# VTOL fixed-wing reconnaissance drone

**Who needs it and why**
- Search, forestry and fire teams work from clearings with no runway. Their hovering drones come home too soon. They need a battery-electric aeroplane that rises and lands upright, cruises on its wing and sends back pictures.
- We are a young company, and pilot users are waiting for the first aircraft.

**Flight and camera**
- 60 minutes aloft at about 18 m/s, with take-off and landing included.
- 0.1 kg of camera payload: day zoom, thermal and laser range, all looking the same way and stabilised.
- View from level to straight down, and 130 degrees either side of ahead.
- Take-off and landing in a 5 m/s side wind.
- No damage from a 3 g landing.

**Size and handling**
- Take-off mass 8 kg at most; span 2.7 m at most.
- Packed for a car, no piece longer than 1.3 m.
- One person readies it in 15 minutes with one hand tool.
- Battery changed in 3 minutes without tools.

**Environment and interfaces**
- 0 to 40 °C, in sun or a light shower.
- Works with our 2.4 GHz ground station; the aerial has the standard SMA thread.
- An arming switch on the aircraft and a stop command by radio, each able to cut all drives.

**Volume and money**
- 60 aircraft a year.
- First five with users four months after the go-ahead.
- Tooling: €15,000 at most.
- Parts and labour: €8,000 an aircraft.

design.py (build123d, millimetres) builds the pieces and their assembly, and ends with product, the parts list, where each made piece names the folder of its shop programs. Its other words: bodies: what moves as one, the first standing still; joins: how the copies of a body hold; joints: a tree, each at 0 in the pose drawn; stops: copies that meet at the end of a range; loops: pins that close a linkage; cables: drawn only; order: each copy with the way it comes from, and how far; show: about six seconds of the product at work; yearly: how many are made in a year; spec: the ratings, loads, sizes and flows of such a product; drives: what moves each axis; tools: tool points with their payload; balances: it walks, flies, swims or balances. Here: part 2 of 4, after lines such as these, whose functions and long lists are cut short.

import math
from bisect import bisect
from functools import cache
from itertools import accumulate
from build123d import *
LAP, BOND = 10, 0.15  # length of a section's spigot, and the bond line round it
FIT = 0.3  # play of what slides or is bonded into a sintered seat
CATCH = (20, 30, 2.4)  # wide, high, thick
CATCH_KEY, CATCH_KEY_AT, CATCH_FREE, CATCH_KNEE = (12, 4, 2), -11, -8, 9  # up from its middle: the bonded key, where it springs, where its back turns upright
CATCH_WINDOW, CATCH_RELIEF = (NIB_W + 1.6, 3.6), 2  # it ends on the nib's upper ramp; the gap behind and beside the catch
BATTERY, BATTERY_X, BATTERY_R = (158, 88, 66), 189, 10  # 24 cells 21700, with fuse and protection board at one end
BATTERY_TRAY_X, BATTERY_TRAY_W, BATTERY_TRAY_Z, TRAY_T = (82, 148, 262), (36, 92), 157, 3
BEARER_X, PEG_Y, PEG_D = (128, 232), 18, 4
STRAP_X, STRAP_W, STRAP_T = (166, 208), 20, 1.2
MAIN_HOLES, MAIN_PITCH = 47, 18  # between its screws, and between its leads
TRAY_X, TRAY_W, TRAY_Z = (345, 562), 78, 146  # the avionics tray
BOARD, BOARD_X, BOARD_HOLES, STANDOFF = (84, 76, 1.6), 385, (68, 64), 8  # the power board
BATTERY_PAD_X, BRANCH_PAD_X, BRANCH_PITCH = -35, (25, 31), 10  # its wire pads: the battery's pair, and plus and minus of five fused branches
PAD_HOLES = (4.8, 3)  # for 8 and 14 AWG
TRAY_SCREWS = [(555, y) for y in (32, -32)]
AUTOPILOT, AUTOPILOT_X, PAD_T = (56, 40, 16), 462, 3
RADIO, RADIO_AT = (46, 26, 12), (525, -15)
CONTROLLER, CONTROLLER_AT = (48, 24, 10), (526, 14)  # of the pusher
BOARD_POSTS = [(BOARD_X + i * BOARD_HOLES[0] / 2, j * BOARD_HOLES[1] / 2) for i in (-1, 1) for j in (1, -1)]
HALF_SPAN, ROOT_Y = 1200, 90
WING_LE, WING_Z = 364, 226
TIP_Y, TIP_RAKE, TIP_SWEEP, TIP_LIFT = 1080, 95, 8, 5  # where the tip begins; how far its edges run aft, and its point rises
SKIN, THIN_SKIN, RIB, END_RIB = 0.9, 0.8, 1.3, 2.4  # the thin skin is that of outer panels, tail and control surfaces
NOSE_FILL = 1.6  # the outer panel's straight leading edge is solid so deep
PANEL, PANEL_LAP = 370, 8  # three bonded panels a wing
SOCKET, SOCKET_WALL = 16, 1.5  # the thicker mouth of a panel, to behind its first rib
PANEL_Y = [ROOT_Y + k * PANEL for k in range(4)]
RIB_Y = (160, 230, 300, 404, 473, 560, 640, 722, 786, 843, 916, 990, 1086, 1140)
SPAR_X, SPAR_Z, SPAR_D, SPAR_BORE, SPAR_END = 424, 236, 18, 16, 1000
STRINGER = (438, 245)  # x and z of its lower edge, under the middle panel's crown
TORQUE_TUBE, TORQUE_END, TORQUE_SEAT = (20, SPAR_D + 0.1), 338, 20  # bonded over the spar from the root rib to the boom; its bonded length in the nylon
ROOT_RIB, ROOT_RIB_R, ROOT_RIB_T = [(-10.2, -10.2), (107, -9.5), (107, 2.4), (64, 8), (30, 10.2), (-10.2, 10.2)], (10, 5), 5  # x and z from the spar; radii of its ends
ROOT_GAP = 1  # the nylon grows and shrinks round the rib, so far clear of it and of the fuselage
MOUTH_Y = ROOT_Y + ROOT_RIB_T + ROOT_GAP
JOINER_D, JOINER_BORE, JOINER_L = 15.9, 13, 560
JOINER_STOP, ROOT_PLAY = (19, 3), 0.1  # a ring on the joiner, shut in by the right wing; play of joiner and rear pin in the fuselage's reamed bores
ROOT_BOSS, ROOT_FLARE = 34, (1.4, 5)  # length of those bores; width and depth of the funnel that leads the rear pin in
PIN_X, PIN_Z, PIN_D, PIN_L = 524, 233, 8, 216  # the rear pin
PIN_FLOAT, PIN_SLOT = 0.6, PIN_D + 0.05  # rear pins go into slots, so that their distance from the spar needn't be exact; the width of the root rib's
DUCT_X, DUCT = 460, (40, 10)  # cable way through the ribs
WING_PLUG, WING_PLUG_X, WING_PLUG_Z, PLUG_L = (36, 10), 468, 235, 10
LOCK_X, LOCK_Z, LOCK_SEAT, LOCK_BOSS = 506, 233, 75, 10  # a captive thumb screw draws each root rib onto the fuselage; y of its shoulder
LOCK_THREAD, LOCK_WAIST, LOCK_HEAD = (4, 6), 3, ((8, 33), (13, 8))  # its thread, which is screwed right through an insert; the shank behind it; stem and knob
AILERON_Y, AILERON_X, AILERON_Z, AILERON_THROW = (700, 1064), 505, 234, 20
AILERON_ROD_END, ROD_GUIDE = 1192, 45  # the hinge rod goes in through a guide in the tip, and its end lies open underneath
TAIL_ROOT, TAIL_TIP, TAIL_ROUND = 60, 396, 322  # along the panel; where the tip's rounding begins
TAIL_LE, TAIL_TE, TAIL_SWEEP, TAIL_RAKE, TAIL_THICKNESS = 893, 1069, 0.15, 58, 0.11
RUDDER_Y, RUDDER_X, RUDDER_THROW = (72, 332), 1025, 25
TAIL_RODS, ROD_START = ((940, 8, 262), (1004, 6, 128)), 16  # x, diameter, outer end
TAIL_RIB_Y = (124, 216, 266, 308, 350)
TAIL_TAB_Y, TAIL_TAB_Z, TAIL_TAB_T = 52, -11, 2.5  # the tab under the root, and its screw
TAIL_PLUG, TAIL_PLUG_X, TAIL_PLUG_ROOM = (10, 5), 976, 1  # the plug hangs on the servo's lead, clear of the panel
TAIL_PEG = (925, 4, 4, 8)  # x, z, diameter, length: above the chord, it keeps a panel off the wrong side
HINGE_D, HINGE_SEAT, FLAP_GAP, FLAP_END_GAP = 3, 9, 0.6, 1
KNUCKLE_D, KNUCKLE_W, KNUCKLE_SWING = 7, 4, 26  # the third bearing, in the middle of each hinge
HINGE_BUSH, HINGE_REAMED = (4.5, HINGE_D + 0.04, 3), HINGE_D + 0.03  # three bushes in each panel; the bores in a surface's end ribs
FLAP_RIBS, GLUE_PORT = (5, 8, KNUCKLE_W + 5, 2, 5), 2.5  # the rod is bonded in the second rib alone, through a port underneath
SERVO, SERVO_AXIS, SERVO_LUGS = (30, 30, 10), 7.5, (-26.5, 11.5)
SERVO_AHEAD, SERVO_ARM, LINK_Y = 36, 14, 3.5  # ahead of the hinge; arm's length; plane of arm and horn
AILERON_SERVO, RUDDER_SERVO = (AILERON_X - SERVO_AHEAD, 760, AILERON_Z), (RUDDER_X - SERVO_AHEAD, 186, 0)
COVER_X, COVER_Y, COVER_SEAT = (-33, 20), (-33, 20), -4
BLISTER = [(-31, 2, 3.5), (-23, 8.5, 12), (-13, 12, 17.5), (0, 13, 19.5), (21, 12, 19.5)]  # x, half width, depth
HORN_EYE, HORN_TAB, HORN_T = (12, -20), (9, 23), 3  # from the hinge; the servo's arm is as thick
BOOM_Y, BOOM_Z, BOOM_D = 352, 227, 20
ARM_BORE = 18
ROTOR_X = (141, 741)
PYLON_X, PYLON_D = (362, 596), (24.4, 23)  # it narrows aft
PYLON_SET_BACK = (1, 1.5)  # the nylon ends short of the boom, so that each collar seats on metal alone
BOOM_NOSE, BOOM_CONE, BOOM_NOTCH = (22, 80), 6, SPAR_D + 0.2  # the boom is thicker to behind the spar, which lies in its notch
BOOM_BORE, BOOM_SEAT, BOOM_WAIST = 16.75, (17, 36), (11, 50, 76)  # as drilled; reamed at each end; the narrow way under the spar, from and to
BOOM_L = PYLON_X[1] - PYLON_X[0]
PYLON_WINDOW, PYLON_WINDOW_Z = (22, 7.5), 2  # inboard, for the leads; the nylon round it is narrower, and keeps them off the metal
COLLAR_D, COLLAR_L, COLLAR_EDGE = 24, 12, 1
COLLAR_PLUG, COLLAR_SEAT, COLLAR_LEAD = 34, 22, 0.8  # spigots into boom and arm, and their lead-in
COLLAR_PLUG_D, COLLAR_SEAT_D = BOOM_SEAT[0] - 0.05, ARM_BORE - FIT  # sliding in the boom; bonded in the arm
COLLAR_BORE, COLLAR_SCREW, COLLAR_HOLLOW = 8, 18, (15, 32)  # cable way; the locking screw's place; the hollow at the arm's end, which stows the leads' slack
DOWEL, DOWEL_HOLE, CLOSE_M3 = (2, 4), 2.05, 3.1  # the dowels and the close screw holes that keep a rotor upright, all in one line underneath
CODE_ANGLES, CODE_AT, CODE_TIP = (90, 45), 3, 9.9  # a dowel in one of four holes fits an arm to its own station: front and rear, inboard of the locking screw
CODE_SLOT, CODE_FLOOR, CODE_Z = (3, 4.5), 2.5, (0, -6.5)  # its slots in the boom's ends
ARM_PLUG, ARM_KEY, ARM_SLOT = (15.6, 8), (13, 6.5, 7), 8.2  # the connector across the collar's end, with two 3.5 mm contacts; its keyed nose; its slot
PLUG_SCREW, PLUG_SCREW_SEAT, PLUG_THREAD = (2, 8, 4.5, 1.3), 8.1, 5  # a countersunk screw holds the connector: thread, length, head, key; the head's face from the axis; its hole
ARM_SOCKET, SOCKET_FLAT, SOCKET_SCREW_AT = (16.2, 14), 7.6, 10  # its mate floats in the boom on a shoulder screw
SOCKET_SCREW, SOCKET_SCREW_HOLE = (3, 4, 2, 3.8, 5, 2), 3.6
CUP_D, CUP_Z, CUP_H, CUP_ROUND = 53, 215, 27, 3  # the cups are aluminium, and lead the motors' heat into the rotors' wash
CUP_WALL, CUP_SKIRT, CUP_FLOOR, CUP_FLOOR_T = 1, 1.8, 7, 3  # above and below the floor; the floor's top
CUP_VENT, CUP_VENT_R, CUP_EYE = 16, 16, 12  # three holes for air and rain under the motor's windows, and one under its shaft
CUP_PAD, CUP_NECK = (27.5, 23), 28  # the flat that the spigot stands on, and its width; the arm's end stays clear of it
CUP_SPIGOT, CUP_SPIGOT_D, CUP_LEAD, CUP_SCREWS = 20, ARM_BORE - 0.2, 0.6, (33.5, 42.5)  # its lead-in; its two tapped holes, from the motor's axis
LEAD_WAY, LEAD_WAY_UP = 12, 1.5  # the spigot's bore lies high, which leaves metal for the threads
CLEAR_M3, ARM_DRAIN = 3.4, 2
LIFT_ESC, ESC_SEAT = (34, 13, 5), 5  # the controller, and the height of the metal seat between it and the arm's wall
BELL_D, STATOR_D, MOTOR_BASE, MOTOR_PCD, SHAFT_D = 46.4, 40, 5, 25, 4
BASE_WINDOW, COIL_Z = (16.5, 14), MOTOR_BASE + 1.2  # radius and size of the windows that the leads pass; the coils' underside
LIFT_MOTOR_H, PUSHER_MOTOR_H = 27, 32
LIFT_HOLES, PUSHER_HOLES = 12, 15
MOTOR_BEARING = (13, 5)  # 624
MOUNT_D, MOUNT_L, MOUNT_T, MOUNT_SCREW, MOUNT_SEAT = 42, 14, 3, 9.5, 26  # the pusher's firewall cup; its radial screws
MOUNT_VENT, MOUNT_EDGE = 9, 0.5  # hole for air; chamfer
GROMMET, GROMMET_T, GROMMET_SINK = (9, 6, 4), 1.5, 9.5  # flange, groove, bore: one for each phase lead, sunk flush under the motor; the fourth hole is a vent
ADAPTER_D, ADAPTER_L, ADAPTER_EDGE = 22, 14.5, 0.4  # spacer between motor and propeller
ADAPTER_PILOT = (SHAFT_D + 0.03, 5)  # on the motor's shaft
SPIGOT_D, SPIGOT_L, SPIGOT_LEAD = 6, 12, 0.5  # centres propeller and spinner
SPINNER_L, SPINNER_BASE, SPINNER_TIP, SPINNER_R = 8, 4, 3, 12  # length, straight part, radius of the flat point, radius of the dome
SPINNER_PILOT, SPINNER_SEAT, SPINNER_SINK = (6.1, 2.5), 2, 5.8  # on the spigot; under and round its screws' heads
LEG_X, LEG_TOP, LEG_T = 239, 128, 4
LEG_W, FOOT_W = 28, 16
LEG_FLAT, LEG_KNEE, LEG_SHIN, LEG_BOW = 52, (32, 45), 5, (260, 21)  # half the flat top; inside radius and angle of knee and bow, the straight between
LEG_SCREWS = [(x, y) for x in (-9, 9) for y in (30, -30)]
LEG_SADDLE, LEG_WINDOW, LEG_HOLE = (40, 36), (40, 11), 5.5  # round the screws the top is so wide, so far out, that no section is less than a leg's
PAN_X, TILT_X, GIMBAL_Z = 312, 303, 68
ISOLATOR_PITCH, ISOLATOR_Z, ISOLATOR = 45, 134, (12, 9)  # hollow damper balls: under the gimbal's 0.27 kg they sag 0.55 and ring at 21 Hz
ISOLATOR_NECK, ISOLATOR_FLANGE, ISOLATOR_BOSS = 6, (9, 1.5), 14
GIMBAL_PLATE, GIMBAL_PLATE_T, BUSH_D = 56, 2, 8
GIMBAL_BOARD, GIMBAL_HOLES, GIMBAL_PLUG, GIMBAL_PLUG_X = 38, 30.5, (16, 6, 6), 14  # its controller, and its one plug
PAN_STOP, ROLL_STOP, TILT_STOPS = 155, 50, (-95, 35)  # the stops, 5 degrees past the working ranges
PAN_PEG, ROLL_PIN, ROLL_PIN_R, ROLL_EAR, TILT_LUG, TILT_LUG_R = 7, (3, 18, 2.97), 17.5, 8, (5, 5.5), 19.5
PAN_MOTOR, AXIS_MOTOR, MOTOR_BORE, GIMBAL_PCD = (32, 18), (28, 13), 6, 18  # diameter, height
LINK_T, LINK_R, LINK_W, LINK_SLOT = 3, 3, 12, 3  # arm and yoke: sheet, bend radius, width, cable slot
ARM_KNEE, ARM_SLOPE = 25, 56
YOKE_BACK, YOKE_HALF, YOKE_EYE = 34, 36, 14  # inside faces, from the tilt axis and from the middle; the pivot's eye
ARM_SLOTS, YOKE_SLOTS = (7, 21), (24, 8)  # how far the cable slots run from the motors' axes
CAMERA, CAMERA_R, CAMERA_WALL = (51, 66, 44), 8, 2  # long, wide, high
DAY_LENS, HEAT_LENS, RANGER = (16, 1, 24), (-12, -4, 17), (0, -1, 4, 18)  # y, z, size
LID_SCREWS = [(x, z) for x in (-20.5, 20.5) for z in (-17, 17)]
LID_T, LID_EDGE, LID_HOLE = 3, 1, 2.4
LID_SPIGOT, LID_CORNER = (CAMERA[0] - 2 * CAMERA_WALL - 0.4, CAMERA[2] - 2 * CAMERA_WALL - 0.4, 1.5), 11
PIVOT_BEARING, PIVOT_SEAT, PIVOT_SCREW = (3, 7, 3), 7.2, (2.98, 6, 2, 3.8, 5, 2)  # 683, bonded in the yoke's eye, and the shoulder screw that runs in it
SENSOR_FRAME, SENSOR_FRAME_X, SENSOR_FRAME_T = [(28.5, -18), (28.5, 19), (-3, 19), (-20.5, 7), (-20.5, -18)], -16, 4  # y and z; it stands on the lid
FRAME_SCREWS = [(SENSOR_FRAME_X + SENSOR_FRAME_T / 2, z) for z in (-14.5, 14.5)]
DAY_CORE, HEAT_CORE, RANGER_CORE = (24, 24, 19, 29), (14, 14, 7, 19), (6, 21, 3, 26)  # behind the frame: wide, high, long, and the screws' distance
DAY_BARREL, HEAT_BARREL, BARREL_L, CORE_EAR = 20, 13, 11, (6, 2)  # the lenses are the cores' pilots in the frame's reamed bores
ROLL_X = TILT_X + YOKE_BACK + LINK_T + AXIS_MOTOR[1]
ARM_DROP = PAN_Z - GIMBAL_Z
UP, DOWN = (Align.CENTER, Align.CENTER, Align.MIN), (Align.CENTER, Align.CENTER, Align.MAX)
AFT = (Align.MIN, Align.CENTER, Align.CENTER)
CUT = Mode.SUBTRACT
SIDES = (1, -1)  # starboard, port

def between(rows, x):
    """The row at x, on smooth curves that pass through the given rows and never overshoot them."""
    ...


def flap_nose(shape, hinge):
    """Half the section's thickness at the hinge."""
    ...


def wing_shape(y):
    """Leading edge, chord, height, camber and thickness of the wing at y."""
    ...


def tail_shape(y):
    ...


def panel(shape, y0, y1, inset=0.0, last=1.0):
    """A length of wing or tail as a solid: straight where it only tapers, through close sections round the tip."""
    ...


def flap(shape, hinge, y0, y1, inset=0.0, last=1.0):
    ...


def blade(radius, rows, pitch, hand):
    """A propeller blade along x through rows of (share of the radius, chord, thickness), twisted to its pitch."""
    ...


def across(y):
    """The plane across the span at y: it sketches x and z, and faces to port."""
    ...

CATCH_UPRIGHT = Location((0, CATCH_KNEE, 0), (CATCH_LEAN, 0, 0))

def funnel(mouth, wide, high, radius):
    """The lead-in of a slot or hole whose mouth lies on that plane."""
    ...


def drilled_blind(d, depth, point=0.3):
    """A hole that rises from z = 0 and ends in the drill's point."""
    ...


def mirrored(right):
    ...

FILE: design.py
def make_hatch_catch():
    wide, high, thick = CATCH
    with BuildPart() as catch:
        with BuildSketch():
            RectangleRounded(wide, high, 1.5)
            with Locations((0, CATCH_KNEE + 0.5 + CATCH_WINDOW[1] / 2)):
                Rectangle(*CATCH_WINDOW, mode=CUT)  # the hatch's nib snaps in here
        extrude(amount=thick)
        with Locations(CATCH_UPRIGHT):
            Box(wide, high, thick, align=(Align.CENTER, Align.MIN, Align.MAX), mode=CUT)  # upright, so that the hatch slides past
            with Locations((0, high / 2 - CATCH_KNEE + 0.1, 0)):
                Box(wide, 0.9, 0.9, rotation=(45, 0, 0), mode=CUT)  # lead-in
        with Locations((0, CATCH_KEY_AT, thick)):
            Box(wide - 4, 2, 1.2, mode=CUT)
        with Locations((0, CATCH_KEY_AT, 0)):
            Box(*CATCH_KEY, align=DOWN)  # bonded into the nose
    return catch.part


def make_battery_tray():
    x0, x1, x2 = BATTERY_TRAY_X
    front, half = (wide / 2 for wide in BATTERY_TRAY_W)
    with BuildPart() as tray:
        with BuildSketch() as plan:
            Polygon((x0, -front), (x1, -half), (x2, -half), (x2, half), (x1, half), (x0, front), align=None)
            fillet(plan.vertices(), 5)
            with Locations(*[(x, side * half) for x in STRAP_X for side in SIDES]):
                Rectangle(STRAP_W + 1, 2 * half - BATTERY[1], mode=CUT)  # the straps lie in these
            with Locations(*[(x, side * PEG_Y) for x in BEARER_X for side in SIDES]):
                Circle(PEG_D / 2, mode=CUT)
            with Locations((sum(BEARER_X) / 2, 0)), GridLocations(0, 32, 1, 2):
                SlotOverall(76, 18, mode=CUT)
        extrude(amount=TRAY_T)
    return tray.part


def make_avionics_tray():
    x0, x1 = TRAY_X
    with BuildPart() as tray:
        with BuildSketch():
            with Locations(((x0 + x1) / 2, 0)):
                RectangleRounded(x1 - x0, TRAY_W, 5)
            with Locations(*BOARD_POSTS, *TRAY_SCREWS):
                Circle(1.7, mode=CUT)
            with Locations((BOARD_X, 0)), GridLocations(18, 0, 3, 1):
                SlotOverall(50, 11, rotation=90, mode=CUT)
            with Locations((AUTOPILOT_X, 0)), GridLocations(0, 58, 1, 2):
                SlotOverall(56, 7, mode=CUT)
            with Locations(RADIO_AT, CONTROLLER_AT):
                SlotOverall(32, 10, mode=CUT)
        extrude(amount=TRAY_T)
    return tray.part


def make_damping_pad():
    with BuildPart() as pad:
        with BuildSketch():
            RectangleRounded(AUTOPILOT[0] - 2, AUTOPILOT[1] - 2, 3)
            RectangleRounded(AUTOPILOT[0] - 20, AUTOPILOT[1] - 20, 3, mode=CUT)
        extrude(amount=PAD_T)
    return pad.part


def make_power_board():
    with BuildPart() as board:
        with BuildSketch():
            Rectangle(*BOARD[:2])
            with GridLocations(*BOARD_HOLES, 2, 2):
                Circle(1.6, mode=CUT)
            with Locations((BATTERY_PAD_X, 0)), GridLocations(0, MAIN_PITCH, 1, 2):
                Circle(PAD_HOLES[0] / 2, mode=CUT)
            with Locations(*[(x, 0) for x in BRANCH_PAD_X]), GridLocations(0, BRANCH_PITCH, 1, 5):
                Circle(PAD_HOLES[1] / 2, mode=CUT)
        extrude(amount=BOARD[2])
    return board.part


def leg_ankle():
    """The straight at a leg's end, which brings its inner edge down to the floor."""
    (knee, a), (bow, b) = LEG_KNEE, LEG_BOW
    a, b = math.radians(a), math.radians(a + b)
    drop = LEG_T + knee * (1 - math.cos(a)) + LEG_SHIN * math.sin(a) + bow * (math.cos(a) - math.cos(b))
    return (LEG_TOP - drop) / math.sin(b)


def leg_saddle():
    """The wide part of the arch's top, which runs out just short of the knees."""
    wide, reach = LEG_SADDLE
    with BuildSketch() as saddle:
        Polygon((0, 0), (wide / 2, 0), (wide / 2, reach), (LEG_W / 2, LEG_FLAT - 1), (0, LEG_FLAT - 1), align=None)
        mirror(about=Plane.XZ)
        mirror(about=Plane.YZ)
    return saddle.sketch


def make_leg_arch():
    """Origin: the middle of its top face."""
    with BuildPart() as arch:
        with BuildSketch(Plane.YZ):
            with BuildLine() as inside:
                flat = Line((0, -LEG_T), (LEG_FLAT, -LEG_T))
                knee = JernArc(flat @ 1, flat % 1, LEG_KNEE[0], -LEG_KNEE[1])
                shin = PolarLine(knee @ 1, LEG_SHIN, direction=knee % 1)
                bow = JernArc(shin @ 1, shin % 1, LEG_BOW[0], -LEG_BOW[1])
                PolarLine(bow @ 1, leg_ankle(), direction=bow % 1)
                offset(amount=LEG_T, side=Side.LEFT)
            make_face()
            mirror(about=Plane.YZ)
        extrude(amount=LEG_W / 2, both=True)
        with BuildSketch(Plane.XZ):  # each leg narrows evenly from the knee to the foot
            for side in SIDES:
                Polygon(*[(side * x, z) for x, z in ((LEG_W / 2, (shin @ 0).Y), (FOOT_W / 2, -LEG_TOP), (LEG_W, -LEG_TOP))[::side]], align=None)
        extrude(amount=200, both=True, mode=CUT)
        extrude(leg_saddle(), amount=-LEG_T)
        with BuildSketch():
            SlotOverall(*LEG_WINDOW, rotation=90)
            with Locations(*LEG_SCREWS):
                Circle(LEG_HOLE / 2)
        extrude(amount=-LEG_T, mode=CUT)
    return arch.part


# ======== Wings and tail ========
def cove(shape, hinge, z, y0, y1):
    """The room that a control surface swings in; a knuckle stands in its middle."""
    ends = [(y, flap_nose(shape(y), hinge)) for y in (y0 - FLAP_END_GAP, y1 + FLAP_END_GAP)]
    with BuildPart() as room:
        for y, r in ends:
            with BuildSketch(across(y)):
                with Locations((hinge, z)):
                    Circle(r + FLAP_GAP)
                    with Locations((-0.7 * r, 0)):
                        Rectangle(90, 40, align=(Align.MIN, Align.CENTER))
        loft(ruled=True)
        with BuildSketch(across((y0 + y1) / 2)), Locations((hinge - 10, z)):
            SlotCenterToCenter(20, KNUCKLE_D)
        extrude(amount=KNUCKLE_W / 2, both=True, mode=CUT)
    return room.part


def control_fittings(hinge, z, span, servo):
    """What a panel keeps solid round its control surface: the cove's wall, the hinge rod's seats, the servo's bosses and the land behind its cover."""
    with BuildPart() as solid:
        with Locations((hinge - 9.6, sum(span) / 2, z)):
            Box(90, span[1] - span[0] + 2 * FLAP_END_GAP + 3, 50, align=AFT)
        with Locations((hinge, sum(span) / 2, z)):
            Cylinder(KNUCKLE_D / 2, span[1] - span[0] + 2 * HINGE_SEAT + 3, rotation=(90, 0, 0))
        with Locations(*[Vector(servo) + Vector(x, -SERVO[1] / 2, 1) for x in SERVO_LUGS]):
            Cylinder(3.3, 20, align=UP)
        with Locations(Vector(servo) + Vector(COVER_X[1] - 1, sum(COVER_Y) / 2, COVER_SEAT)):
            Box(SERVO_AHEAD - COVER_X[1], COVER_Y[1] - COVER_Y[0] + 8, 10, align=(Align.MIN, Align.CENTER, Align.MAX))
    return solid.part


def cover_zone(servo, grow):
    """All that lies under a servo cover's outline."""
    with BuildPart() as zone:
        with BuildSketch(Plane.XY.offset(servo[2] - 1)):
            with Locations((servo[0] + sum(COVER_X) / 2, servo[1] + sum(COVER_Y) / 2)):
                RectangleRounded(COVER_X[1] - COVER_X[0] + 2 * grow, COVER_Y[1] - COVER_Y[0] + 2 * grow, 3 + grow)
        extrude(amount=-30)
    return zone.part


def bush_seats(span):
    """y of the mouth of each hinge bush's seat, and the way that it runs in."""
    return [(span[0] - FLAP_END_GAP, -1), ((sum(span) + KNUCKLE_W) / 2, -1), (span[1] + FLAP_END_GAP, 1)]


def control_openings(shape, hinge, z, span, servo):
    with BuildPart() as openings:
        add([cove(shape, hinge, z, *span), cover_zone(servo, 0)])
        with Locations((hinge, sum(span) / 2, z)):
            Cylinder((HINGE_D + FIT) / 2, span[1] - span[0] + 2 * HINGE_SEAT, rotation=(90, 0, 0))
        with Locations(*[Plane((hinge, y, z), z_dir=(0, way, 0)) for y, way in bush_seats(span)]):
            Cylinder(HINGE_BUSH[0] / 2 + 0.1, HINGE_BUSH[2], align=UP)
        with Locations(*[Vector(servo) + Vector(x, -SERVO[1] / 2, 1) for x in SERVO_LUGS]):
            Cylinder(1.5, 4, align=UP)  # for M2 inserts
    return openings.part


def spar_collar(y, length):
    """A seat for the spar, or for its torque tube, that stands on both skins."""
    with BuildPart() as collar:
        with BuildSketch(across(y)):
            with Locations((SPAR_X, SPAR_Z)):
                Circle((TORQUE_TUBE[0] if y < TORQUE_END else SPAR_D) / 2 + 1.3)
                Rectangle(13, 40)
        extrude(amount=length / 2, both=True)
    return collar.part


def wing_rib(y, thick=RIB):
    """A rib with its cable way, its lightening holes and a collar for the spar; the skin trims it."""
    shape = wing_shape(y)
    with BuildPart() as rib:
        with BuildSketch(across(y)):
            with Locations((PIN_X - 40, WING_Z)):
                Rectangle(300, 80)
            with Locations((DUCT_X, SPAR_Z)):
                SlotOverall(*DUCT, mode=CUT)
            with Locations(((shape[0] + SPAR_X) / 2 - 1, shape[2] + 5)):
                SlotOverall(28, 9, rotation=7, mode=CUT)
            if y < AILERON_Y[0] - 50:
                with Locations((AILERON_X + 4, AILERON_Z - 0.5)):
                    SlotOverall(36, 7, rotation=-5, mode=CUT)
        extrude(amount=thick / 2, both=True)
        if y < SPAR_END:
            add(spar_collar(y, 8))
    return rib.part


def wing_panel(k, fittings, openings, outside=(), lap_chord=0, skin=SKIN):
    """Panel k from the root: skin, ribs and fittings in one piece, with a thick rib standing out as the next panel's spigot."""
    y0, y1 = PANEL_Y[k : k + 2]
    with BuildPart() as room:
        add(panel(wing_shape, y0 + SOCKET if k else MOUTH_Y + RIB, y1 + 1 if lap_chord else y1 - 14, skin, 0.95 if lap_chord else 0.92))
        if k:
            add(panel(wing_shape, y0 - 1, y0 + SOCKET + 2, SOCKET_WALL, 0.9))
        add([wing_rib(y) for y in RIB_Y if y0 < y < y1], mode=CUT)
        if lap_chord:
            add(wing_rib(y1, 2 * END_RIB), mode=CUT)
        add(fittings, mode=CUT)
    with BuildPart() as wing:
        add(panel(wing_shape, y0 if k else y0 + ROOT_GAP, y1))
        if outside:
            add(outside)
        add(room.part, mode=CUT)
        if lap_chord:
            add(panel(wing_shape, y1 - 1, y1 + PANEL_LAP, SOCKET_WALL + BOND, lap_chord) & wing_rib(y1, 2 * PANEL_LAP + 2))
        with Locations((SPAR_X, (ROOT_Y + SPAR_END) / 2, SPAR_Z)):
            Cylinder((SPAR_D + FIT) / 2, SPAR_END - ROOT_Y + 1, rotation=(90, 0, 0), mode=CUT)
        add(openings, mode=CUT)
    return wing.part


def pylon_body(grow=0.0):
    """The fairing round a boom, along z from the boom's front end."""
    front, back = (d / 2 + grow for d in PYLON_D)
    straight = BOOM_NOSE[1] + BOOM_CONE
    with BuildPart() as body:
        with Locations((0, 0, straight)):
            Cylinder(front, straight - PYLON_SET_BACK[0], align=DOWN)
            Cone(front, back, BOOM_L - straight - PYLON_SET_BACK[1], align=UP)
    return body.part


def boom_body(grow=0.0):
    """A boom's outside, along z from its front end."""
    (nose, long), plain = BOOM_NOSE, BOOM_D / 2 + grow
    with BuildPart() as body:
        Cylinder(plain, BOOM_L, align=UP)
        Cylinder(nose / 2 + grow, long, align=UP)
        with Locations((0, 0, long)):
            Cone(nose / 2 + grow, plain, BOOM_CONE, align=UP)
    return body.part


def from_both_ends(depth):
    return depth, BOOM_L - depth


@cache
def make_right_inner_wing():
    boom = Plane((PYLON_X[0], BOOM_Y, BOOM_Z), x_dir=(0, 1, 0), z_dir=(1, 0, 0))
    with BuildPart() as pylon:
        with Locations(boom):
            add(pylon_body())
    with BuildPart() as fittings:
        with Locations(boom):
            add(pylon_body(0.2))
        add([spar_collar(BOOM_Y, 44), spar_collar(TORQUE_END + 1 - TORQUE_SEAT / 2, TORQUE_SEAT + 2), spar_collar(MOUTH_Y, 20)])
        with Locations((WING_LE, BOOM_Y, SPAR_Z + 10)):
            Box(BOOM_L, 1.6, 20, align=AFT)  # web from the boom to the upper skin
        with BuildSketch(across(BOOM_Y)):
            with Locations((DUCT_X, SPAR_Z + 6)):
                SlotOverall(DUCT[0], 6)
        extrude(amount=2, both=True, mode=CUT)
        with Locations((PIN_X, MOUTH_Y, PIN_Z)):
            Cylinder(PIN_D / 2 + 1.8, PIN_L - 2 * MOUTH_Y + 5, rotation=(90, 0, 0))
            Cylinder(PIN_D / 2 + 3, 2 * ROOT_FLARE[1], rotation=(90, 0, 0))
            Box(1.2, PIN_L - 2 * MOUTH_Y + 4, 30)
    with BuildPart() as openings:
        with Locations(boom):
            add(boom_body(FIT / 2))
        with BuildSketch(across(BOOM_Y)):
            with Locations((DUCT_X, BOOM_Z + PYLON_WINDOW_Z)):
                SlotOverall(PYLON_WINDOW[0] - 1, PYLON_WINDOW[1] - 1)
        extrude(amount=PYLON_D[0] / 2 + 2)
        with Locations(*[(PYLON_X[0] + x, BOOM_Y, BOOM_Z) for depth in (COLLAR_SCREW, COLLAR_PLUG + SOCKET_SCREW_AT) for x in from_both_ends(depth)]):
            Cylinder(3.8, PYLON_D[0], align=DOWN)  # for the heads of the screws that hold the arms and their sockets
        add(panel(wing_shape, ROOT_Y, MOUTH_Y, SKIN, 0.9))
        with BuildSketch(across(TORQUE_END + 1)), Locations((SPAR_X, SPAR_Z)):
            Circle((TORQUE_TUBE[0] + FIT) / 2)
        extrude(amount=TORQUE_END - ROOT_Y)
        with Locations((SPAR_X, TORQUE_END - TORQUE_SEAT / 2, SPAR_Z), (SPAR_X, BOOM_Y + 17, SPAR_Z)):
            Cylinder(GLUE_PORT / 2, 20, align=DOWN)  # the adhesive goes in here, once the spar is in place
        with BuildSketch(across(MOUTH_Y)), Locations((PIN_X, PIN_Z)):
            SlotCenterToCenter(PIN_FLOAT, PIN_D + FIT)
        extrude(amount=-(PIN_L / 2 - MOUTH_Y + ROOT_GAP))
        add(funnel(across(MOUTH_Y).shift_origin((PIN_X, MOUTH_Y, PIN_Z)), PIN_D + FIT + PIN_FLOAT, PIN_D + FIT + 0.02, (PIN_D + FIT) / 2))
        with BuildSketch(across(MOUTH_Y)):
            with Locations((WING_PLUG_X, WING_PLUG_Z)):
                RectangleRounded(WING_PLUG[0] + 2 * ROOT_GAP, WING_PLUG[1] + 2 * ROOT_GAP, 2.5)
            with Locations((LOCK_X, LOCK_Z), (WING_LE + 28, LOCK_Z)):
                Circle(4)  # ways out for the powder
        extrude(amount=2 * RIB, both=True)
    return wing_panel(0, fittings.part, openings.part, pylon.part, lap_chord=0.8)


AILERON = (AILERON_X, AILERON_Z, AILERON_Y, AILERON_SERVO)

RUDDER = (RUDDER_X, 0, RUDDER_Y, RUDDER_SERVO)


@cache
def make_right_middle_wing():
    with BuildPart() as fittings:
        add(control_fittings(*AILERON))
        with BuildSketch(across(PANEL_Y[2])), Locations(STRINGER):
            Rectangle(2, 10, align=(Align.CENTER, Align.MIN))
        extrude(amount=PANEL - SOCKET + 3)
    return wing_panel(1, fittings.part, control_openings(wing_shape, *AILERON), lap_chord=0.65)


@cache
def make_right_outer_wing():
    with BuildPart() as fittings:
        add(control_fittings(*AILERON))
        with BuildSketch(across(HALF_SPAN)), Locations((AILERON_X, AILERON_Z)):
            Circle(HINGE_D)  # guides the hinge rod from the tip
        extrude(amount=ROD_GUIDE)
        with Locations((WING_LE, 0, WING_Z)):
            Box(2 * NOSE_FILL, 2 * TIP_Y, 30)
    with BuildPart() as openings:
        add(control_openings(wing_shape, *AILERON))
        with BuildSketch(across(HALF_SPAN + 1)), Locations((AILERON_X, AILERON_Z)):
            Circle((HINGE_D + FIT) / 2)
        extrude(amount=HALF_SPAN - AILERON_Y[1])
    return wing_panel(2, fittings.part, openings.part, skin=THIN_SKIN)


@cache
def make_right_tail_panel():
    with BuildPart() as fittings:
        for y in TAIL_RIB_Y:
            with BuildSketch(across(y)):
                with Locations((TAIL_PLUG_X, 0)):
                    Rectangle(220, 40)
                    SlotOverall(34, 7, mode=CUT)
                with Locations((tail_shape(y)[0] + 11, 0)):
                    Circle(2.6, mode=CUT)  # way for the powder
            extrude(amount=RIB / 2, both=True)
        for x, d, end in TAIL_RODS:
            with Locations((x, (TAIL_ROOT + end) / 2, 0)):
                Cylinder(d / 2 + 1.1, end - TAIL_ROOT + 3, rotation=(90, 0, 0))
        add(control_fittings(*RUDDER))
    with BuildPart() as room:
        add(panel(tail_shape, TAIL_ROOT + END_RIB, TAIL_TIP - 12, THIN_SKIN, 0.9))
        add(fittings.part, mode=CUT)
    with BuildPart() as tail:
        add(panel(tail_shape, TAIL_ROOT, TAIL_TIP))
        with BuildSketch(Plane.XY.offset(TAIL_TAB_Z)):  # tab that is screwed to the fuselage
            with Locations((TAIL_RODS[0][0], TAIL_TAB_Y + 14)):
                SlotOverall(38, 10, rotation=90)
                with Locations((0, -14)):
                    Circle(1.7, mode=CUT)
        extrude(amount=-TAIL_TAB_T)
        with BuildSketch(Plane.XY.offset(TAIL_TAB_Z)):
            with Locations((TAIL_RODS[0][0], TAIL_ROOT + 13)):
                SlotOverall(24, 10, rotation=90)
        extrude(amount=3)
        with BuildSketch(across(TAIL_ROOT)), Locations(TAIL_PEG[:2]):
            Circle(TAIL_PEG[2] / 2)
        extrude(amount=TAIL_PEG[3], taper=3)
        add(room.part, mode=CUT)
        add(control_openings(tail_shape, *RUDDER), mode=CUT)
        for x, d, end in TAIL_RODS:
            with Locations((x, (TAIL_ROOT + end) / 2 - 1, 0)):
                Cylinder((d + FIT) / 2, end - TAIL_ROOT + 2, rotation=(90, 0, 0), mode=CUT)
        with Locations((0, TAIL_ROOT, 0)):
            with Locations((RUDDER_X, 0, 0)):
                Cylinder((HINGE_D + FIT) / 2, 10, rotation=(90, 0, 0), mode=CUT)  # the hinge rod goes in from the root
            with Locations((TAIL_PLUG_X, 0, 0)):
                Box(TAIL_PLUG[0] + 2 * TAIL_PLUG_ROOM, 2 * PLUG_L, TAIL_PLUG[1] + 2 * TAIL_PLUG_ROOM, mode=CUT)
            with Locations((TAIL_LE + 22, 0, 0), (TAIL_PLUG_X - 20, 0, 0)):
                Cylinder(3.5, 8, rotation=(90, 0, 0), mode=CUT)  # ways out for the powder
            with Locations((TAIL_RODS[1][0] + 8, 0, 0)):
                Cylinder(2.6, 8, rotation=(90, 0, 0), mode=CUT)
    return tail.part


def control_surface(shape, hinge, z, span, servo):
    """A hollow flap that is fast on its hinge rod, with five ribs and slots for knuckle and horn."""
    y0, y1 = span
    ribs = [y0 + 1 + k * (y1 - y0 - 2) / 4 for k in range(5)]
    horn = (hinge + sum(HORN_TAB) / 2, servo[1] + LINK_Y, z)
    with BuildPart() as room:
        add(flap(shape, hinge, y0 - 1, y1 + 1, THIN_SKIN, 0.94))
        for y, thick in zip(ribs, FLAP_RIBS):
            with BuildSketch(across(y)):
                with Locations((hinge, z)):
                    Rectangle(140, 30)
                    with Locations((10, -0.5 if z else 0)):
                        SlotOverall(9, 4.2, mode=CUT)
            extrude(amount=thick / 2, both=True, mode=CUT)
        with Locations(horn):
            Box(HORN_TAB[1] - HORN_TAB[0] + 4, HORN_T + 4, 30, mode=CUT)
    with BuildPart() as surface:
        add(flap(shape, hinge, y0, y1))
        add(room.part, mode=CUT)
        with Locations((hinge, (y0 + y1) / 2, z)):
            Cylinder(HINGE_REAMED / 2, y1 - y0 + 2, rotation=(90, 0, 0), mode=CUT)
            Cylinder((HINGE_D + FIT) / 2, y1 - y0 - 2 * FLAP_RIBS[0], rotation=(90, 0, 0), mode=CUT)
        with Locations((hinge, ribs[1], z)):
            Cylinder(GLUE_PORT / 2, 15, align=DOWN, mode=CUT)
        with BuildSketch(across((y0 + y1) / 2)), Locations((hinge, z)):
            with PolarLocations(10, 2, 180 - KNUCKLE_SWING, 2 * KNUCKLE_SWING, endpoint=True):
                SlotCenterToCenter(20, KNUCKLE_D + 2 * FLAP_GAP)
        extrude(amount=KNUCKLE_W / 2 + 0.5, both=True, mode=CUT)
        with Locations(horn):
            Box(HORN_TAB[1] - HORN_TAB[0] + FIT, HORN_T + FIT, 12, align=DOWN, mode=CUT)
    return surface.part


@cache
def make_right_aileron():
    return control_surface(wing_shape, *AILERON)


@cache
def make_right_ruddervator():
    return control_surface(tail_shape, *RUDDER)


def blister(servo, inset):
    """The fairing over a servo's arm, open aft for the pushrod."""
    start, end = BLISTER[0][0] + 7 * inset, BLISTER[-1][0] + inset
    with BuildPart() as fairing:
        for x, half, depth in (between(BLISTER, start + (end - start) * k / 8) for k in range(9)):
            with BuildSketch(Plane.YZ.offset(servo[0] + x)):
                with Locations((servo[1] + LINK_Y + 1, servo[2] - 4)):
                    Ellipse(depth - inset, half - inset, rotation=90)
        loft()
    return fairing.part


def servo_cover(shape, servo):
    """A flush piece of skin with a blister, and two posts that clamp the servo's lugs."""
    y0, y1 = servo[1] + COVER_Y[0] - 5, servo[1] + COVER_Y[1] + 5
    lugs = [Vector(servo) + Vector(x, -SERVO[1] / 2, 0) for x in SERVO_LUGS]
    with BuildPart() as room:
        add(panel(shape, y0 - 1, y1 + 1, SKIN + 0.2, 0.9))
        with Locations(*lugs):
            Cylinder(3.5, 40, mode=CUT)
    with BuildPart() as cover:
        add(panel(shape, y0, y1))
        add(blister(servo, 0))
        add(cover_zone(servo, -0.25), mode=Mode.INTERSECT)
        add(room.part, mode=CUT)
        add(blister(servo, 1), mode=CUT)
        with Locations(*[Location(lug + Vector(0, 0, COVER_SEAT - 10), (180, 0, 0)) for lug in lugs]):
            CounterBoreHole(1.15, 2.3, 10, 16)
    return cover.part


@cache
def make_right_wing_servo_cover():
    return servo_cover(wing_shape, AILERON_SERVO)


@cache
def make_right_tail_servo_cover():
    return servo_cover(tail_shape, RUDDER_SERVO)


def make_left_inner_wing():
    return mirrored(make_right_inner_wing())


def make_left_middle_wing():
    return mirrored(make_right_middle_wing())


def make_left_outer_wing():
    return mirrored(make_right_outer_wing())


def make_left_aileron():
    return mirrored(make_right_aileron())


def make_left_tail_panel():
    return mirrored(make_right_tail_panel())


def make_left_ruddervator():
    return mirrored(make_right_ruddervator())


def make_left_wing_servo_cover():
    return mirrored(make_right_wing_servo_cover())


def make_left_tail_servo_cover():
    return mirrored(make_right_tail_servo_cover())


def make_horn():
    """Flat, with its origin on the hinge line."""
    x, z = HORN_EYE
    with BuildPart() as horn:
        with BuildSketch() as outline:
            Polygon((HORN_TAB[0], 0), (HORN_TAB[0], z), (x + 3, z), (HORN_TAB[1], -7), (HORN_TAB[1], 0), align=None)
            with Locations(HORN_EYE):
                Circle(4)
                Circle(1, mode=CUT)  # M2
        extrude(amount=HORN_T)
    return horn.part


RIB_PLUG, RIB_LOCK, RIB_PIN = ((x - SPAR_X, z - SPAR_Z) for x, z in ((WING_PLUG_X, WING_PLUG_Z), (LOCK_X, LOCK_Z), (PIN_X, PIN_Z)))


def make_root_rib():
    """Flat, with its origin on the spar. It carries the wing's plug, and takes lock screw and rear pin."""
    with BuildPart() as rib:
        with BuildSketch() as outline:
            Polygon(*ROOT_RIB, align=None)
            for end, radius in zip((0, -1), ROOT_RIB_R):
                fillet(outline.vertices().group_by(Axis.X)[end], radius)
            Circle(TORQUE_TUBE[1] / 2, mode=CUT)
            with Locations(RIB_PLUG):
                RectangleRounded(WING_PLUG[0] + FIT, WING_PLUG[1] + FIT, 1.5, mode=CUT)
            with Locations(RIB_LOCK):
                Circle(LOCK_THREAD[0] / 2, mode=CUT)  # M4
            with Locations(RIB_PIN):
                SlotCenterToCenter(PIN_FLOAT, PIN_SLOT, mode=CUT)
        extrude(amount=ROOT_RIB_T)
    return rib.part


def make_joiner_stop():
    with BuildPart() as stop:
        Cylinder(JOINER_STOP[0] / 2, JOINER_STOP[1], align=UP)
        Hole((JOINER_D + FIT) / 2)
    return stop.part


# ======== Booms and pusher mount ========
@cache
def make_right_boom_tube():
    """The middle of a boom, along x from its front end. Where the spar lies in its notch it is nearly solid: 210 mm3 of section modulus."""
    front, back = (Plane((x, 0, 0), z_dir=(way, 0, 0)) for x, way in ((0, 1), (BOOM_L, -1)))
    waist, start, end = BOOM_WAIST
    with BuildPart() as tube:
        with Locations(front):
            add(boom_body())
            Cylinder(waist / 2, BOOM_L, align=UP, mode=CUT)
        for plane, deep in ((front, start), (back, BOOM_L - end)):
            with Locations(plane):
                add(drilled_blind(BOOM_BORE, deep, 0.18), mode=CUT)
                Cylinder(BOOM_SEAT[0] / 2, BOOM_SEAT[1], align=UP, mode=CUT)
        with BuildSketch(Plane.XZ), Locations((SPAR_X - PYLON_X[0], SPAR_Z - BOOM_Z)):
            Circle(BOOM_NOTCH / 2)
        extrude(amount=BOOM_D, both=True, mode=CUT)
        with BuildSketch(across(-CODE_FLOOR)):
            with Locations((DUCT_X - PYLON_X[0], PYLON_WINDOW_Z)):
                SlotOverall(*PYLON_WINDOW)
            with Locations(*zip((0, BOOM_L), CODE_Z)):
                SlotCenterToCenter(2 * CODE_SLOT[1], CODE_SLOT[0])
        extrude(amount=BOOM_D, mode=CUT)
        for depth, d in ((COLLAR_SCREW, CLOSE_M3), (COLLAR_PLUG + SOCKET_SCREW_AT, SOCKET_SCREW_HOLE)):
            with Locations(*[(x, 0, 0) for x in from_both_ends(depth)]):
                Cylinder(d / 2, BOOM_D, align=DOWN, mode=CUT)
    return tube.part


def make_left_boom_tube():
    return mirrored(make_right_boom_tube())


def radial(angle, radius, z):
    """A place on a collar, facing outward; angle 0 is underneath."""
    return Rot(0, 0, angle) * Pos(radius, 0, z) * Rot(0, 90, 0)


CODE_HOLES = [way * angle for angle in CODE_ANGLES for way in (1, -1)]
PLUG_SCREW_AT, PLUG_SINK = PLUG_L / 2 - COLLAR_PLUG, PLUG_SCREW[2] + COLLAR_PLUG_D - 2 * PLUG_SCREW_SEAT


def make_arm_collar():
    """Along z: the spigot below z = 0 plugs into the boom, the one above the collar is bonded into the arm."""
    with BuildPart() as collar:
        Cylinder(COLLAR_D / 2, COLLAR_L, align=UP)
        chamfer(collar.edges().filter_by(GeomType.CIRCLE), COLLAR_EDGE)
        Cylinder(COLLAR_PLUG_D / 2, COLLAR_PLUG, align=DOWN)
        with Locations((0, 0, COLLAR_L)):
            Cylinder(COLLAR_SEAT_D / 2, COLLAR_SEAT, align=UP)
        ends = collar.edges().filter_by(GeomType.CIRCLE).sort_by(Axis.Z)
        chamfer([ends[0], ends[-1]], COLLAR_LEAD)
        with Locations((0, 0, COLLAR_L + COLLAR_SEAT)):
            CounterBoreHole(COLLAR_BORE / 2, COLLAR_HOLLOW[0] / 2, COLLAR_HOLLOW[1])
        with Locations((0, 0, -COLLAR_PLUG)):
            Box(ARM_SLOT, COLLAR_D, PLUG_L, align=UP, mode=CUT)
        for z, d in ((-COLLAR_SCREW, 3), (COLLAR_L + COLLAR_SEAT / 2, DOWEL_HOLE)):  # M3, and the dowel that clocks the arm
            with Locations(radial(0, 0, z)):
                Cylinder(d / 2, BOOM_D, align=UP, mode=CUT)
        with Locations(radial(0, COLLAR_PLUG_D / 2, PLUG_SCREW_AT)):
            CounterSinkHole(PLUG_SCREW[0] / 2 + 0.2, PLUG_SINK / 2, COLLAR_PLUG_D / 2, 90)
        with Locations(*[radial(angle, CODE_TIP, -CODE_AT) * Rot(180, 0, 0) for angle in CODE_HOLES]):
            add(drilled_blind(DOWEL_HOLE, DOWEL[1]), mode=CUT)
    return collar.part


ESC_X, ESC_BED = CUP_PAD[0] + CUP_SPIGOT + 3 + LIFT_ESC[0] / 2, ESC_SEAT - ARM_BORE / 2  # the controller's place in the arm, under the rotor's wash
ARM_L = [abs(x - end) - CUP_NECK - COLLAR_L for x, end in zip(ROTOR_X, PYLON_X)]
MOTOR_Z = CUP_Z + CUP_FLOOR


def arm_holes(length):
    """Place and size of the holes under an arm: for the cup's screws, of which the first alone fits closely, for the controller seat's, a drain, and for the collar's dowel."""
    screws = zip((*CUP_SCREWS, ESC_X), (CLOSE_M3, CLEAR_M3, CLEAR_M3))
    return [*((x - CUP_NECK, d) for x, d in screws), (length - COLLAR_SEAT - 3, ARM_DRAIN), (length - COLLAR_SEAT / 2, DOWEL_HOLE)]


def arm_tube(length):
    """Along x from the cup's end."""
    with BuildPart() as arm:
        with BuildSketch(Plane.YZ):
            Circle(BOOM_D / 2)
            Circle(ARM_BORE / 2, mode=CUT)
        extrude(amount=length)
        for x, d in arm_holes(length):
            with Locations((x, 0, 0)):
                Cylinder(d / 2, BOOM_D, align=DOWN, mode=CUT)
    return arm.part


def make_front_arm():
    return arm_tube(ARM_L[0])


def make_rear_arm():
    return arm_tube(ARM_L[1])


def make_controller_seat():
    """A slice of round bar that its screw draws onto the arm's wall; its origin is on the arm's axis."""
    with BuildPart() as seat:
        Cylinder(ARM_BORE / 2, LIFT_ESC[0], rotation=(0, 90, 0))
        split(bisect_by=Plane.XY.offset(ESC_BED), keep=Keep.BOTTOM)
        Hole(1.5)  # M3
    return seat.part


MOUNT_HOLES = [tuple(at.position)[:2] for at in PolarLocations(MOTOR_PCD / 2, 4, 45)]
CUP_VENTS = [tuple(at.position)[:2] for at in PolarLocations(CUP_VENT_R, 3, 90, 270)]
CUP_AXIS = BOOM_Z - CUP_Z
CUP_FLANK = math.atan2(CUP_PAD[1] / 2, CUP_PAD[0]) + math.acos(CUP_D / 2 / math.hypot(CUP_PAD[0], CUP_PAD[1] / 2))  # where the pad's flanks leave the round wall


def make_motor_cup():
    """Origin: under the motor's axis; the spigot for the arm points along x."""
    (pad, wide), (x, y) = CUP_PAD, (CUP_D / 2 * math.cos(CUP_FLANK), CUP_D / 2 * math.sin(CUP_FLANK))
    on_pad = Plane((pad, 0, CUP_AXIS), x_dir=(0, 1, 0), z_dir=(1, 0, 0))
    with BuildPart() as cup:
        with BuildSketch():
            with BuildLine():
                Polyline((x, -y), (pad, -wide / 2), (pad, wide / 2), (x, y))
                ThreePointArc((x, y), (-CUP_D / 2, 0), (x, -y))
            make_face()
        extrude(amount=CUP_H)
        fillet(cup.edges().group_by(Axis.Z)[0].sort_by(Axis.X)[:-1], CUP_ROUND)
        with Locations(on_pad):
            Cylinder(CUP_SPIGOT_D / 2, CUP_SPIGOT, align=UP)
        chamfer(cup.edges().sort_by(Axis.X)[-1], CUP_LEAD)
        with Locations(on_pad), Locations((0, LEAD_WAY_UP, CUP_SPIGOT)):
            Hole(LEAD_WAY / 2, CUP_SPIGOT + 5)
        with Locations(*[(x, 0, CUP_AXIS) for x in CUP_SCREWS]):
            Cylinder(1.5, BOOM_D, align=DOWN, mode=CUT)  # M3
        Cylinder(CUP_D / 2 - CUP_SKIRT, CUP_FLOOR - CUP_FLOOR_T, align=UP, mode=CUT)
        with Locations((0, 0, CUP_H)):
            CounterBoreHole(CUP_EYE / 2, CUP_D / 2 - CUP_WALL, CUP_H - CUP_FLOOR)
            with Locations(*CUP_VENTS):
                Hole(CUP_VENT / 2)
            with Locations(*MOUNT_HOLES):
                Hole(CLEAR_M3 / 2)
    return cup.part


def make_firewall_cup():
    """The motor stands on z = 0; the cup lies below."""
    with BuildPart() as cup:
        Cylinder(MOUNT_D / 2, MOUNT_L, align=DOWN)
        chamfer(cup.edges().filter_by(GeomType.CIRCLE), MOUNT_EDGE)
        with Locations((0, 0, -MOUNT_T)):
            Cylinder(MOUNT_D / 2 - MOUNT_T, MOUNT_L, align=DOWN, mode=CUT)
        Hole(MOUNT_VENT / 2)
        with PolarLocations(MOTOR_PCD / 2, 4):
            Hole(1.7)
        with Locations(*MOUNT_HOLES):
            CounterBoreHole(GROMMET[1] / 2, GROMMET_SINK / 2, MOUNT_T - GROMMET_T)
        with Locations((0, 0, -MOUNT_SCREW)), PolarLocations(MOUNT_D / 2, 4, 45):
            Cylinder(1.5, 2 * MOUNT_T + 2, rotation=(0, 90, 0), mode=CUT)  # M3
    return cup.part


def make_propeller_adapter():
    pilot, deep = ADAPTER_PILOT
    with BuildPart() as adapter:
        Cylinder(ADAPTER_D / 2, ADAPTER_L, align=UP)
        chamfer(adapter.edges().filter_by(GeomType.CIRCLE), ADAPTER_EDGE)
        Cylinder(SPIGOT_D / 2, ADAPTER_L + SPIGOT_L, align=UP)
        chamfer(adapter.edges().sort_by(Axis.Z)[-1], SPIGOT_LEAD)
        add(drilled_blind(pilot - 0.23, deep + 0.6), mode=CUT)
        Cylinder(pilot / 2, deep, align=UP, mode=CUT)  # reamed
        with PolarLocations(PUSHER_HOLES / 2, 2):
            Hole(1.6)
    return adapter.part


def make_spinner():
    """A low dome: two screws draw it, the propeller and the adapter onto the motor's bell."""
    with BuildPart() as spinner:
        with BuildSketch(Plane.XZ):
            with BuildLine():
                Polyline((SPINNER_TIP, SPINNER_L), (0, SPINNER_L), (0, 0), (ADAPTER_D / 2, 0), (ADAPTER_D / 2, SPINNER_BASE))
                RadiusArc((SPINNER_TIP, SPINNER_L), (ADAPTER_D / 2, SPINNER_BASE), SPINNER_R)
            make_face()
        revolve(axis=Axis.Z)
        add(drilled_blind(*SPINNER_PILOT), mode=CUT)
        with Locations((0, 0, SPINNER_L)), PolarLocations(PUSHER_HOLES / 2, 2):
            CounterBoreHole(1.6, SPINNER_SINK / 2, SPINNER_L - SPINNER_SEAT)
    return spinner.part


# ======== Gimbal ========
def motor_screws(start):
    """The three M2 of a gimbal motor's face, the first at that angle."""
    return [(GIMBAL_PCD / 2 * math.cos(a), GIMBAL_PCD / 2 * math.sin(a)) for a in (math.radians(start + 120 * k) for k in range(3))]


def make_gimbal_plate():
    with BuildPart() as plate:
        with BuildSketch():
            RectangleRounded(GIMBAL_PLATE, GIMBAL_PLATE, (GIMBAL_PLATE - ISOLATOR_PITCH) / 2)
            Circle(BUSH_D / 2, mode=CUT)
            with GridLocations(ISOLATOR_PITCH, ISOLATOR_PITCH, 2, 2):
                Circle(ISOLATOR_NECK / 2, mode=CUT)
            with GridLocations(GIMBAL_HOLES, GIMBAL_HOLES, 2, 2):
                Circle(1.6, mode=CUT)
            with Locations(*motor_screws(180)):
                Circle(1.1, mode=CUT)
            with PolarLocations(20, 4):
                SlotOverall(22, 6, rotation=90, mode=CUT)
        extrude(amount=GIMBAL_PLATE_T)
    return plate.part


def arm_slope():
    """The straight between the arm's two bends."""
    a = math.radians(ARM_SLOPE)
    return (ROLL_X - PAN_X - ARM_KNEE - LINK_R) / math.cos(a)


def arm_shank():
    """The straight from the arm's second bend down to the roll axis."""
    return ARM_DROP - LINK_T - LINK_R - arm_slope() * math.sin(math.radians(ARM_SLOPE))


ARM_BACK = Plane((ROLL_X - PAN_X, 0, -ARM_DROP), x_dir=(0, 0, 1), z_dir=(1, 0, 0))  # the roll motor's seat


def make_gimbal_arm():
    """Origin: on the pan motor's face. It runs aft and down behind the roll motor."""
    with BuildPart() as arm:
        with BuildSketch(Plane.XZ):
            with BuildLine():
                top = Line((0, -LINK_T), (ARM_KNEE, -LINK_T))
                knee = JernArc(top @ 1, top % 1, LINK_R, -ARM_SLOPE)
                slope = PolarLine(knee @ 1, arm_slope(), direction=knee % 1)
                elbow = JernArc(slope @ 1, slope % 1, LINK_R, ARM_SLOPE - 90)
                PolarLine(elbow @ 1, arm_shank(), direction=elbow % 1)
                offset(amount=LINK_T, side=Side.LEFT)
            make_face()
        extrude(amount=LINK_W / 2, both=True)
        with BuildSketch(ARM_BACK):  # tab for the roll stop's pin
            with Locations((-ROLL_PIN_R / 2, 0)):
                SlotCenterToCenter(ROLL_PIN_R, 3 * ROLL_PIN[0])
            with Locations((-ROLL_PIN_R, 0)):
                Circle(ROLL_PIN[2] / 2, mode=CUT)
        extrude(amount=LINK_T)
        for plane, motor, slot in zip((Plane.XY.offset(-LINK_T), ARM_BACK), (PAN_MOTOR, AXIS_MOTOR), ARM_SLOTS):
            with BuildSketch(plane):
                Circle(motor[0] / 2)
            extrude(amount=LINK_T)
            with BuildSketch(plane):
                Circle(MOTOR_BORE / 2)
                with Locations((slot / 2, 0)):
                    SlotCenterToCenter(slot, LINK_SLOT)
                with Locations(*motor_screws(180)):
                    Circle(1.1)
            extrude(amount=LINK_T, mode=CUT)
    return arm.part


YOKE_FACES = (Plane((YOKE_BACK + LINK_T, 0, 0), x_dir=(0, -1, 0), z_dir=(-1, 0, 0)), across(-YOKE_HALF))  # the seats of roll and tilt motor


def roll_ears():
    """Where the yoke's two ears stand, which meet the arm's pin at the ends of the roll."""
    turn = math.radians(ROLL_STOP) + 2 * math.asin((ROLL_EAR + ROLL_PIN[0]) / 4 / ROLL_PIN_R)
    return [(side * ROLL_PIN_R * math.sin(turn), -ROLL_PIN_R * math.cos(turn)) for side in SIDES]


def make_gimbal_yoke():
    """Origin: where roll and tilt axis cross. The tilt motor is to port, the pivot to starboard."""
    with BuildPart() as yoke:
        with BuildSketch():
            with BuildLine():
                FilletPolyline((0, YOKE_HALF), (YOKE_BACK, YOKE_HALF), (YOKE_BACK, -YOKE_HALF), (0, -YOKE_HALF), radius=LINK_R)
                offset(amount=LINK_T, side=Side.LEFT)
            make_face()
        extrude(amount=LINK_W / 2, both=True)
        with BuildSketch(across(YOKE_HALF + LINK_T)):
            Circle(YOKE_EYE / 2)
        extrude(amount=LINK_T)
        with Locations(across(YOKE_HALF)):
            Cylinder(PIVOT_SEAT / 2, 2 * LINK_T, mode=CUT)
        with BuildSketch(YOKE_FACES[0]), Locations(*roll_ears()):
            Circle(ROLL_EAR / 2)
        extrude(amount=LINK_T)
        for plane, slot in zip(YOKE_FACES, YOKE_SLOTS):
            with BuildSketch(plane):
                Circle(AXIS_MOTOR[0] / 2)
            extrude(amount=LINK_T)
            with BuildSketch(plane):
                Circle(MOTOR_BORE / 2)
                with Locations((slot / 2, 0)):
                    SlotCenterToCenter(slot, LINK_SLOT)
                with Locations(*motor_screws(180)):
                    Circle(1.1)
            extrude(amount=LINK_T, mode=CUT)
    return yoke.part


TILT_FACE = AXIS_MOTOR[1] - YOKE_HALF  # y of the tilt motor's rotor face, inside the camera
LID_Y, FACE_X, BEZEL = CAMERA[1] / 2 - LID_T, -CAMERA[0] / 2, 2.5


def tilt_lugs():
    """x and z of the case's two lugs, which meet the yoke's port leg at the ends of the tilt."""
    aside = math.asin((LINK_W + TILT_LUG[0]) / 2 / TILT_LUG_R)
    turns = [math.radians(stop) + math.copysign(aside, stop) for stop in TILT_STOPS]
    return [(TILT_LUG_R * math.cos(turn), TILT_LUG_R * math.sin(turn)) for turn in turns]


def make_camera_case():
    """Origin: on the tilt axis. Open to starboard; the tilt motor sinks into its port side."""
    long, wide, high = CAMERA
    face = Plane.YZ.offset(FACE_X)
    with BuildPart() as case:
        with BuildSketch(across(LID_Y)):
            RectangleRounded(long, high, CAMERA_R)
        extrude(amount=wide - LID_T)
        chamfer(case.edges().group_by(Axis.Y)[0], 1.5)
        with BuildSketch(across(LID_Y)):
            RectangleRounded(long - 2 * CAMERA_WALL, high - 2 * CAMERA_WALL, CAMERA_R - CAMERA_WALL)
            with Locations(*LID_SCREWS):
                Circle(3.2, mode=CUT)
        extrude(amount=wide - LID_T - CAMERA_WALL, mode=CUT)
        with Locations(across(-wide / 2)):
            Cylinder(AXIS_MOTOR[0] / 2 + 2.2, TILT_FACE + wide / 2 + CAMERA_WALL, align=DOWN)
            CounterBoreHole(MOTOR_BORE / 2, AXIS_MOTOR[0] / 2 + 0.7, TILT_FACE + wide / 2, 15)
            with Locations(*motor_screws(180)):
                Hole(1.15, 15)
        with Locations(across(-wide / 2)), Locations(*tilt_lugs()):
            Cylinder(TILT_LUG[0] / 2, TILT_LUG[1], align=UP)
        with Locations(across(LID_Y)), Locations(*LID_SCREWS):
            Cylinder(0.85, 8, align=UP, mode=CUT)
        with BuildSketch(face):
            for y, z, d in (DAY_LENS, HEAT_LENS):
                with Locations((y, z)):
                    Circle(d / 2)
        extrude(amount=-BEZEL)
        for y, z, d in (DAY_LENS, HEAT_LENS):
            with Locations(Plane((FACE_X - BEZEL, y, z), z_dir=(-1, 0, 0))):
                CounterBoreHole(d / 2 - 3, d / 2 - 1.4, BEZEL, BEZEL + CAMERA_WALL)
        with BuildSketch(face):
            with Locations(RANGER[:2]):
                RectangleRounded(RANGER[2] + 0.2, RANGER[3] + 0.2, 1.5)
        extrude(amount=CAMERA_WALL, mode=CUT)
    return case.part


def make_camera_lid():
    """Its outer face lies on z = 0, the spigot below. It carries the sensor frame, sheds its heat, and takes the tilt axis's pivot screw."""
    with BuildPart() as lid:
        with BuildSketch():
            RectangleRounded(CAMERA[0], CAMERA[2], CAMERA_R)
        extrude(amount=-LID_T)
        chamfer(lid.edges().group_by(Axis.Z)[-1], LID_EDGE)
        with BuildSketch(Plane.XY.offset(-LID_T)) as spigot:
            Rectangle(*LID_SPIGOT[:2])
            chamfer(spigot.vertices(), LID_CORNER)
        extrude(amount=-LID_SPIGOT[2])
        Hole(PIVOT_SCREW[2] / 2)  # M2
        with Locations(*LID_SCREWS, *FRAME_SCREWS):
            Hole(LID_HOLE / 2)
    return lid.part


CORES = [(DAY_LENS[:2], DAY_CORE), (HEAT_LENS[:2], HEAT_CORE), (RANGER[:2], RANGER_CORE)]
CORE_SCREWS = [(y, z + side * core[3] / 2) for (y, z), core in CORES for side in SIDES]
FRAME_THREAD = 6  # depth of the holes in the frame's edge


def make_sensor_frame():
    """Flat, with the camera's y and z as its x and y. The three cores are screwed to its one face, so they look the same way."""
    with BuildPart() as plate:
        with BuildSketch() as outline:
            Polygon(*SENSOR_FRAME, align=None)
            fillet(outline.vertices().filter_by(lambda corner: corner.X < 0), 3)
            for lens, d in ((DAY_LENS, DAY_BARREL), (HEAT_LENS, HEAT_BARREL)):
                with Locations(lens[:2]):
                    Circle(d / 2, mode=CUT)
            with Locations(RANGER[:2]):
                RectangleRounded(*RANGER_CORE[:2], 1, mode=CUT)
            with Locations(*CORE_SCREWS):
                Circle(1, mode=CUT)  # M2
        extrude(amount=SENSOR_FRAME_T)
        with Locations(*[Plane((SENSOR_FRAME[0][0], z, SENSOR_FRAME_T / 2), z_dir=(-1, 0, 0)) for _, z in FRAME_SCREWS]):
            Cylinder(1, FRAME_THREAD - 1.2, align=UP, mode=CUT)  # M2
            add(drilled_blind(1.6, FRAME_THREAD), mode=CUT)
    return plate.part


# ======== Bought units ========
def make_motor_base(height=LIFT_MOTOR_H):
    with BuildPart() as base:
        with BuildSketch():
            Circle(STATOR_D / 2)
            with PolarLocations(BASE_WINDOW[0], 4, 45):
                Circle(BASE_WINDOW[1] / 2, mode=CUT)
            with PolarLocations(MOTOR_PCD / 2, 4):
                Circle(1.5, mode=CUT)
        extrude(amount=MOTOR_BASE)
        Cylinder(8, height - 5, align=UP)  # bearing tube
        Hole(MOTOR_BEARING[0] / 2 - 1)
        with Locations((0, 0, MOTOR_BEARING[1] / 2), (0, 0, height - 5 - MOTOR_BEARING[1] / 2)):
            Cylinder(MOTOR_BEARING[0] / 2, MOTOR_BEARING[1], mode=CUT)
    return base.part


def make_motor_windings(height=LIFT_MOTOR_H):
    with BuildPart() as stator:
        with Locations((0, 0, (COIL_Z + height - 5.2) / 2)):
            Cylinder(STATOR_D / 2, height - 15)  # teeth
            Cylinder(STATOR_D / 2 - 1, height - 5.2 - COIL_Z)  # coils
            Hole(8)
            with PolarLocations(17, 12):
                Box(12, 1.6, height, mode=CUT)
    return stator.part


def make_motor_bell(height=LIFT_MOTOR_H, holes=LIFT_HOLES):
    with BuildPart() as bell:
        with BuildSketch(Plane.XY.offset(MOTOR_BASE + 0.5)):
            Circle(BELL_D / 2)
            Circle(STATOR_D / 2 + 0.25, mode=CUT)  # steel ring with its magnets
        extrude(amount=height - MOTOR_BASE - 3)
        with BuildSketch(Plane.XY.offset(height - 3)):
            Circle(BELL_D / 2)
            with PolarLocations(15.5, 6, 30):
                RectangleRounded(8, 9, 1.6, mode=CUT)
        extrude(amount=2)
        chamfer(bell.edges().group_by(Axis.Z)[-1].sort_by(SortBy.LENGTH)[-1], 1.2)
        with Locations((0, 0, height)):
            Cylinder(holes / 2 + 3, 4.6, align=DOWN)
            with PolarLocations(holes / 2, 2):
                Hole(1.5, 4)
        Cylinder(SHAFT_D / 2, height + 4, align=UP)
    return bell.part


def make_pusher_base():
    return make_motor_base(PUSHER_MOTOR_H)


def make_pusher_windings():
    return make_motor_windings(PUSHER_MOTOR_H)


def make_pusher_bell():
    return make_motor_bell(PUSHER_MOTOR_H, PUSHER_HOLES)


def make_ring(outside, bore, length, lead_in=0.0):
    """A tube, rod, ring or disc, standing on z = 0."""
    with BuildPart() as ring:
        Cylinder(outside / 2, length, align=UP)
        if lead_in:
            chamfer(ring.edges().filter_by(GeomType.CIRCLE), lead_in)
        if bore:
            Hole(bore / 2)
    return ring.part


def make_pivot_outer_ring():
    """With its balls and shields, which stand back from its faces."""
    _, outside, wide = PIVOT_BEARING
    with BuildPart() as ring:
        add(make_ring(outside, 4.4, wide))
        with Locations((0, 0, 0), (0, 0, wide)):
            Cylinder(2.8, 0.6, mode=CUT)
    return ring.part


def make_propeller(diameter, rows, pitch, hand, hub, bore, holes=0):
    """Blades along x, thrust along z; hand 1 turns anticlockwise about z."""
    with BuildPart() as propeller:
        Cylinder(hub[0] / 2, hub[1], align=UP)
        with Locations((0, 0, hub[1] / 2)), PolarLocations(0, 2):
            add(blade(diameter / 2, rows, pitch, hand))
        Hole(bore / 2)
        if holes:
            with PolarLocations(holes / 2, 2, 90):
                Hole(1.6)
    return propeller.part

def make_servo_case():
    long, high, thick = SERVO
    with BuildPart() as case:
        with Locations((SERVO_AXIS - long / 2, -high / 2, 0)):
            Box(long, high, thick)
            fillet(case.edges().filter_by(Axis.Y), 1)
            with BuildSketch(Plane.XY.offset(-1)):
                with Locations((SERVO_AXIS - long / 2, -high / 2)):
                    SlotCenterToCenter(SERVO_LUGS[1] - SERVO_LUGS[0], 7)
                with Locations(*[(x, -high / 2) for x in SERVO_LUGS]):
                    Circle(1.1, mode=CUT)
            extrude(amount=2)
        Cylinder(2.55, 8, rotation=(90, 0, 0), mode=CUT)
    return case.part


def make_servo_arm():
    """The splined output with its arm."""
    with BuildPart() as arm:
        with BuildSketch(across(LINK_Y + HORN_T / 2)):
            Circle(4)
            with Locations((0, -SERVO_ARM / 2)):
                SlotCenterToCenter(SERVO_ARM, 4.6, rotation=90)
            with Locations((0, -SERVO_ARM)):
                Circle(1, mode=CUT)  # M2
        extrude(amount=HORN_T)
        with Locations((0, 0.8, 0)):
            Cylinder(2.5, 9.4, rotation=(90, 0, 0))
    return arm.part
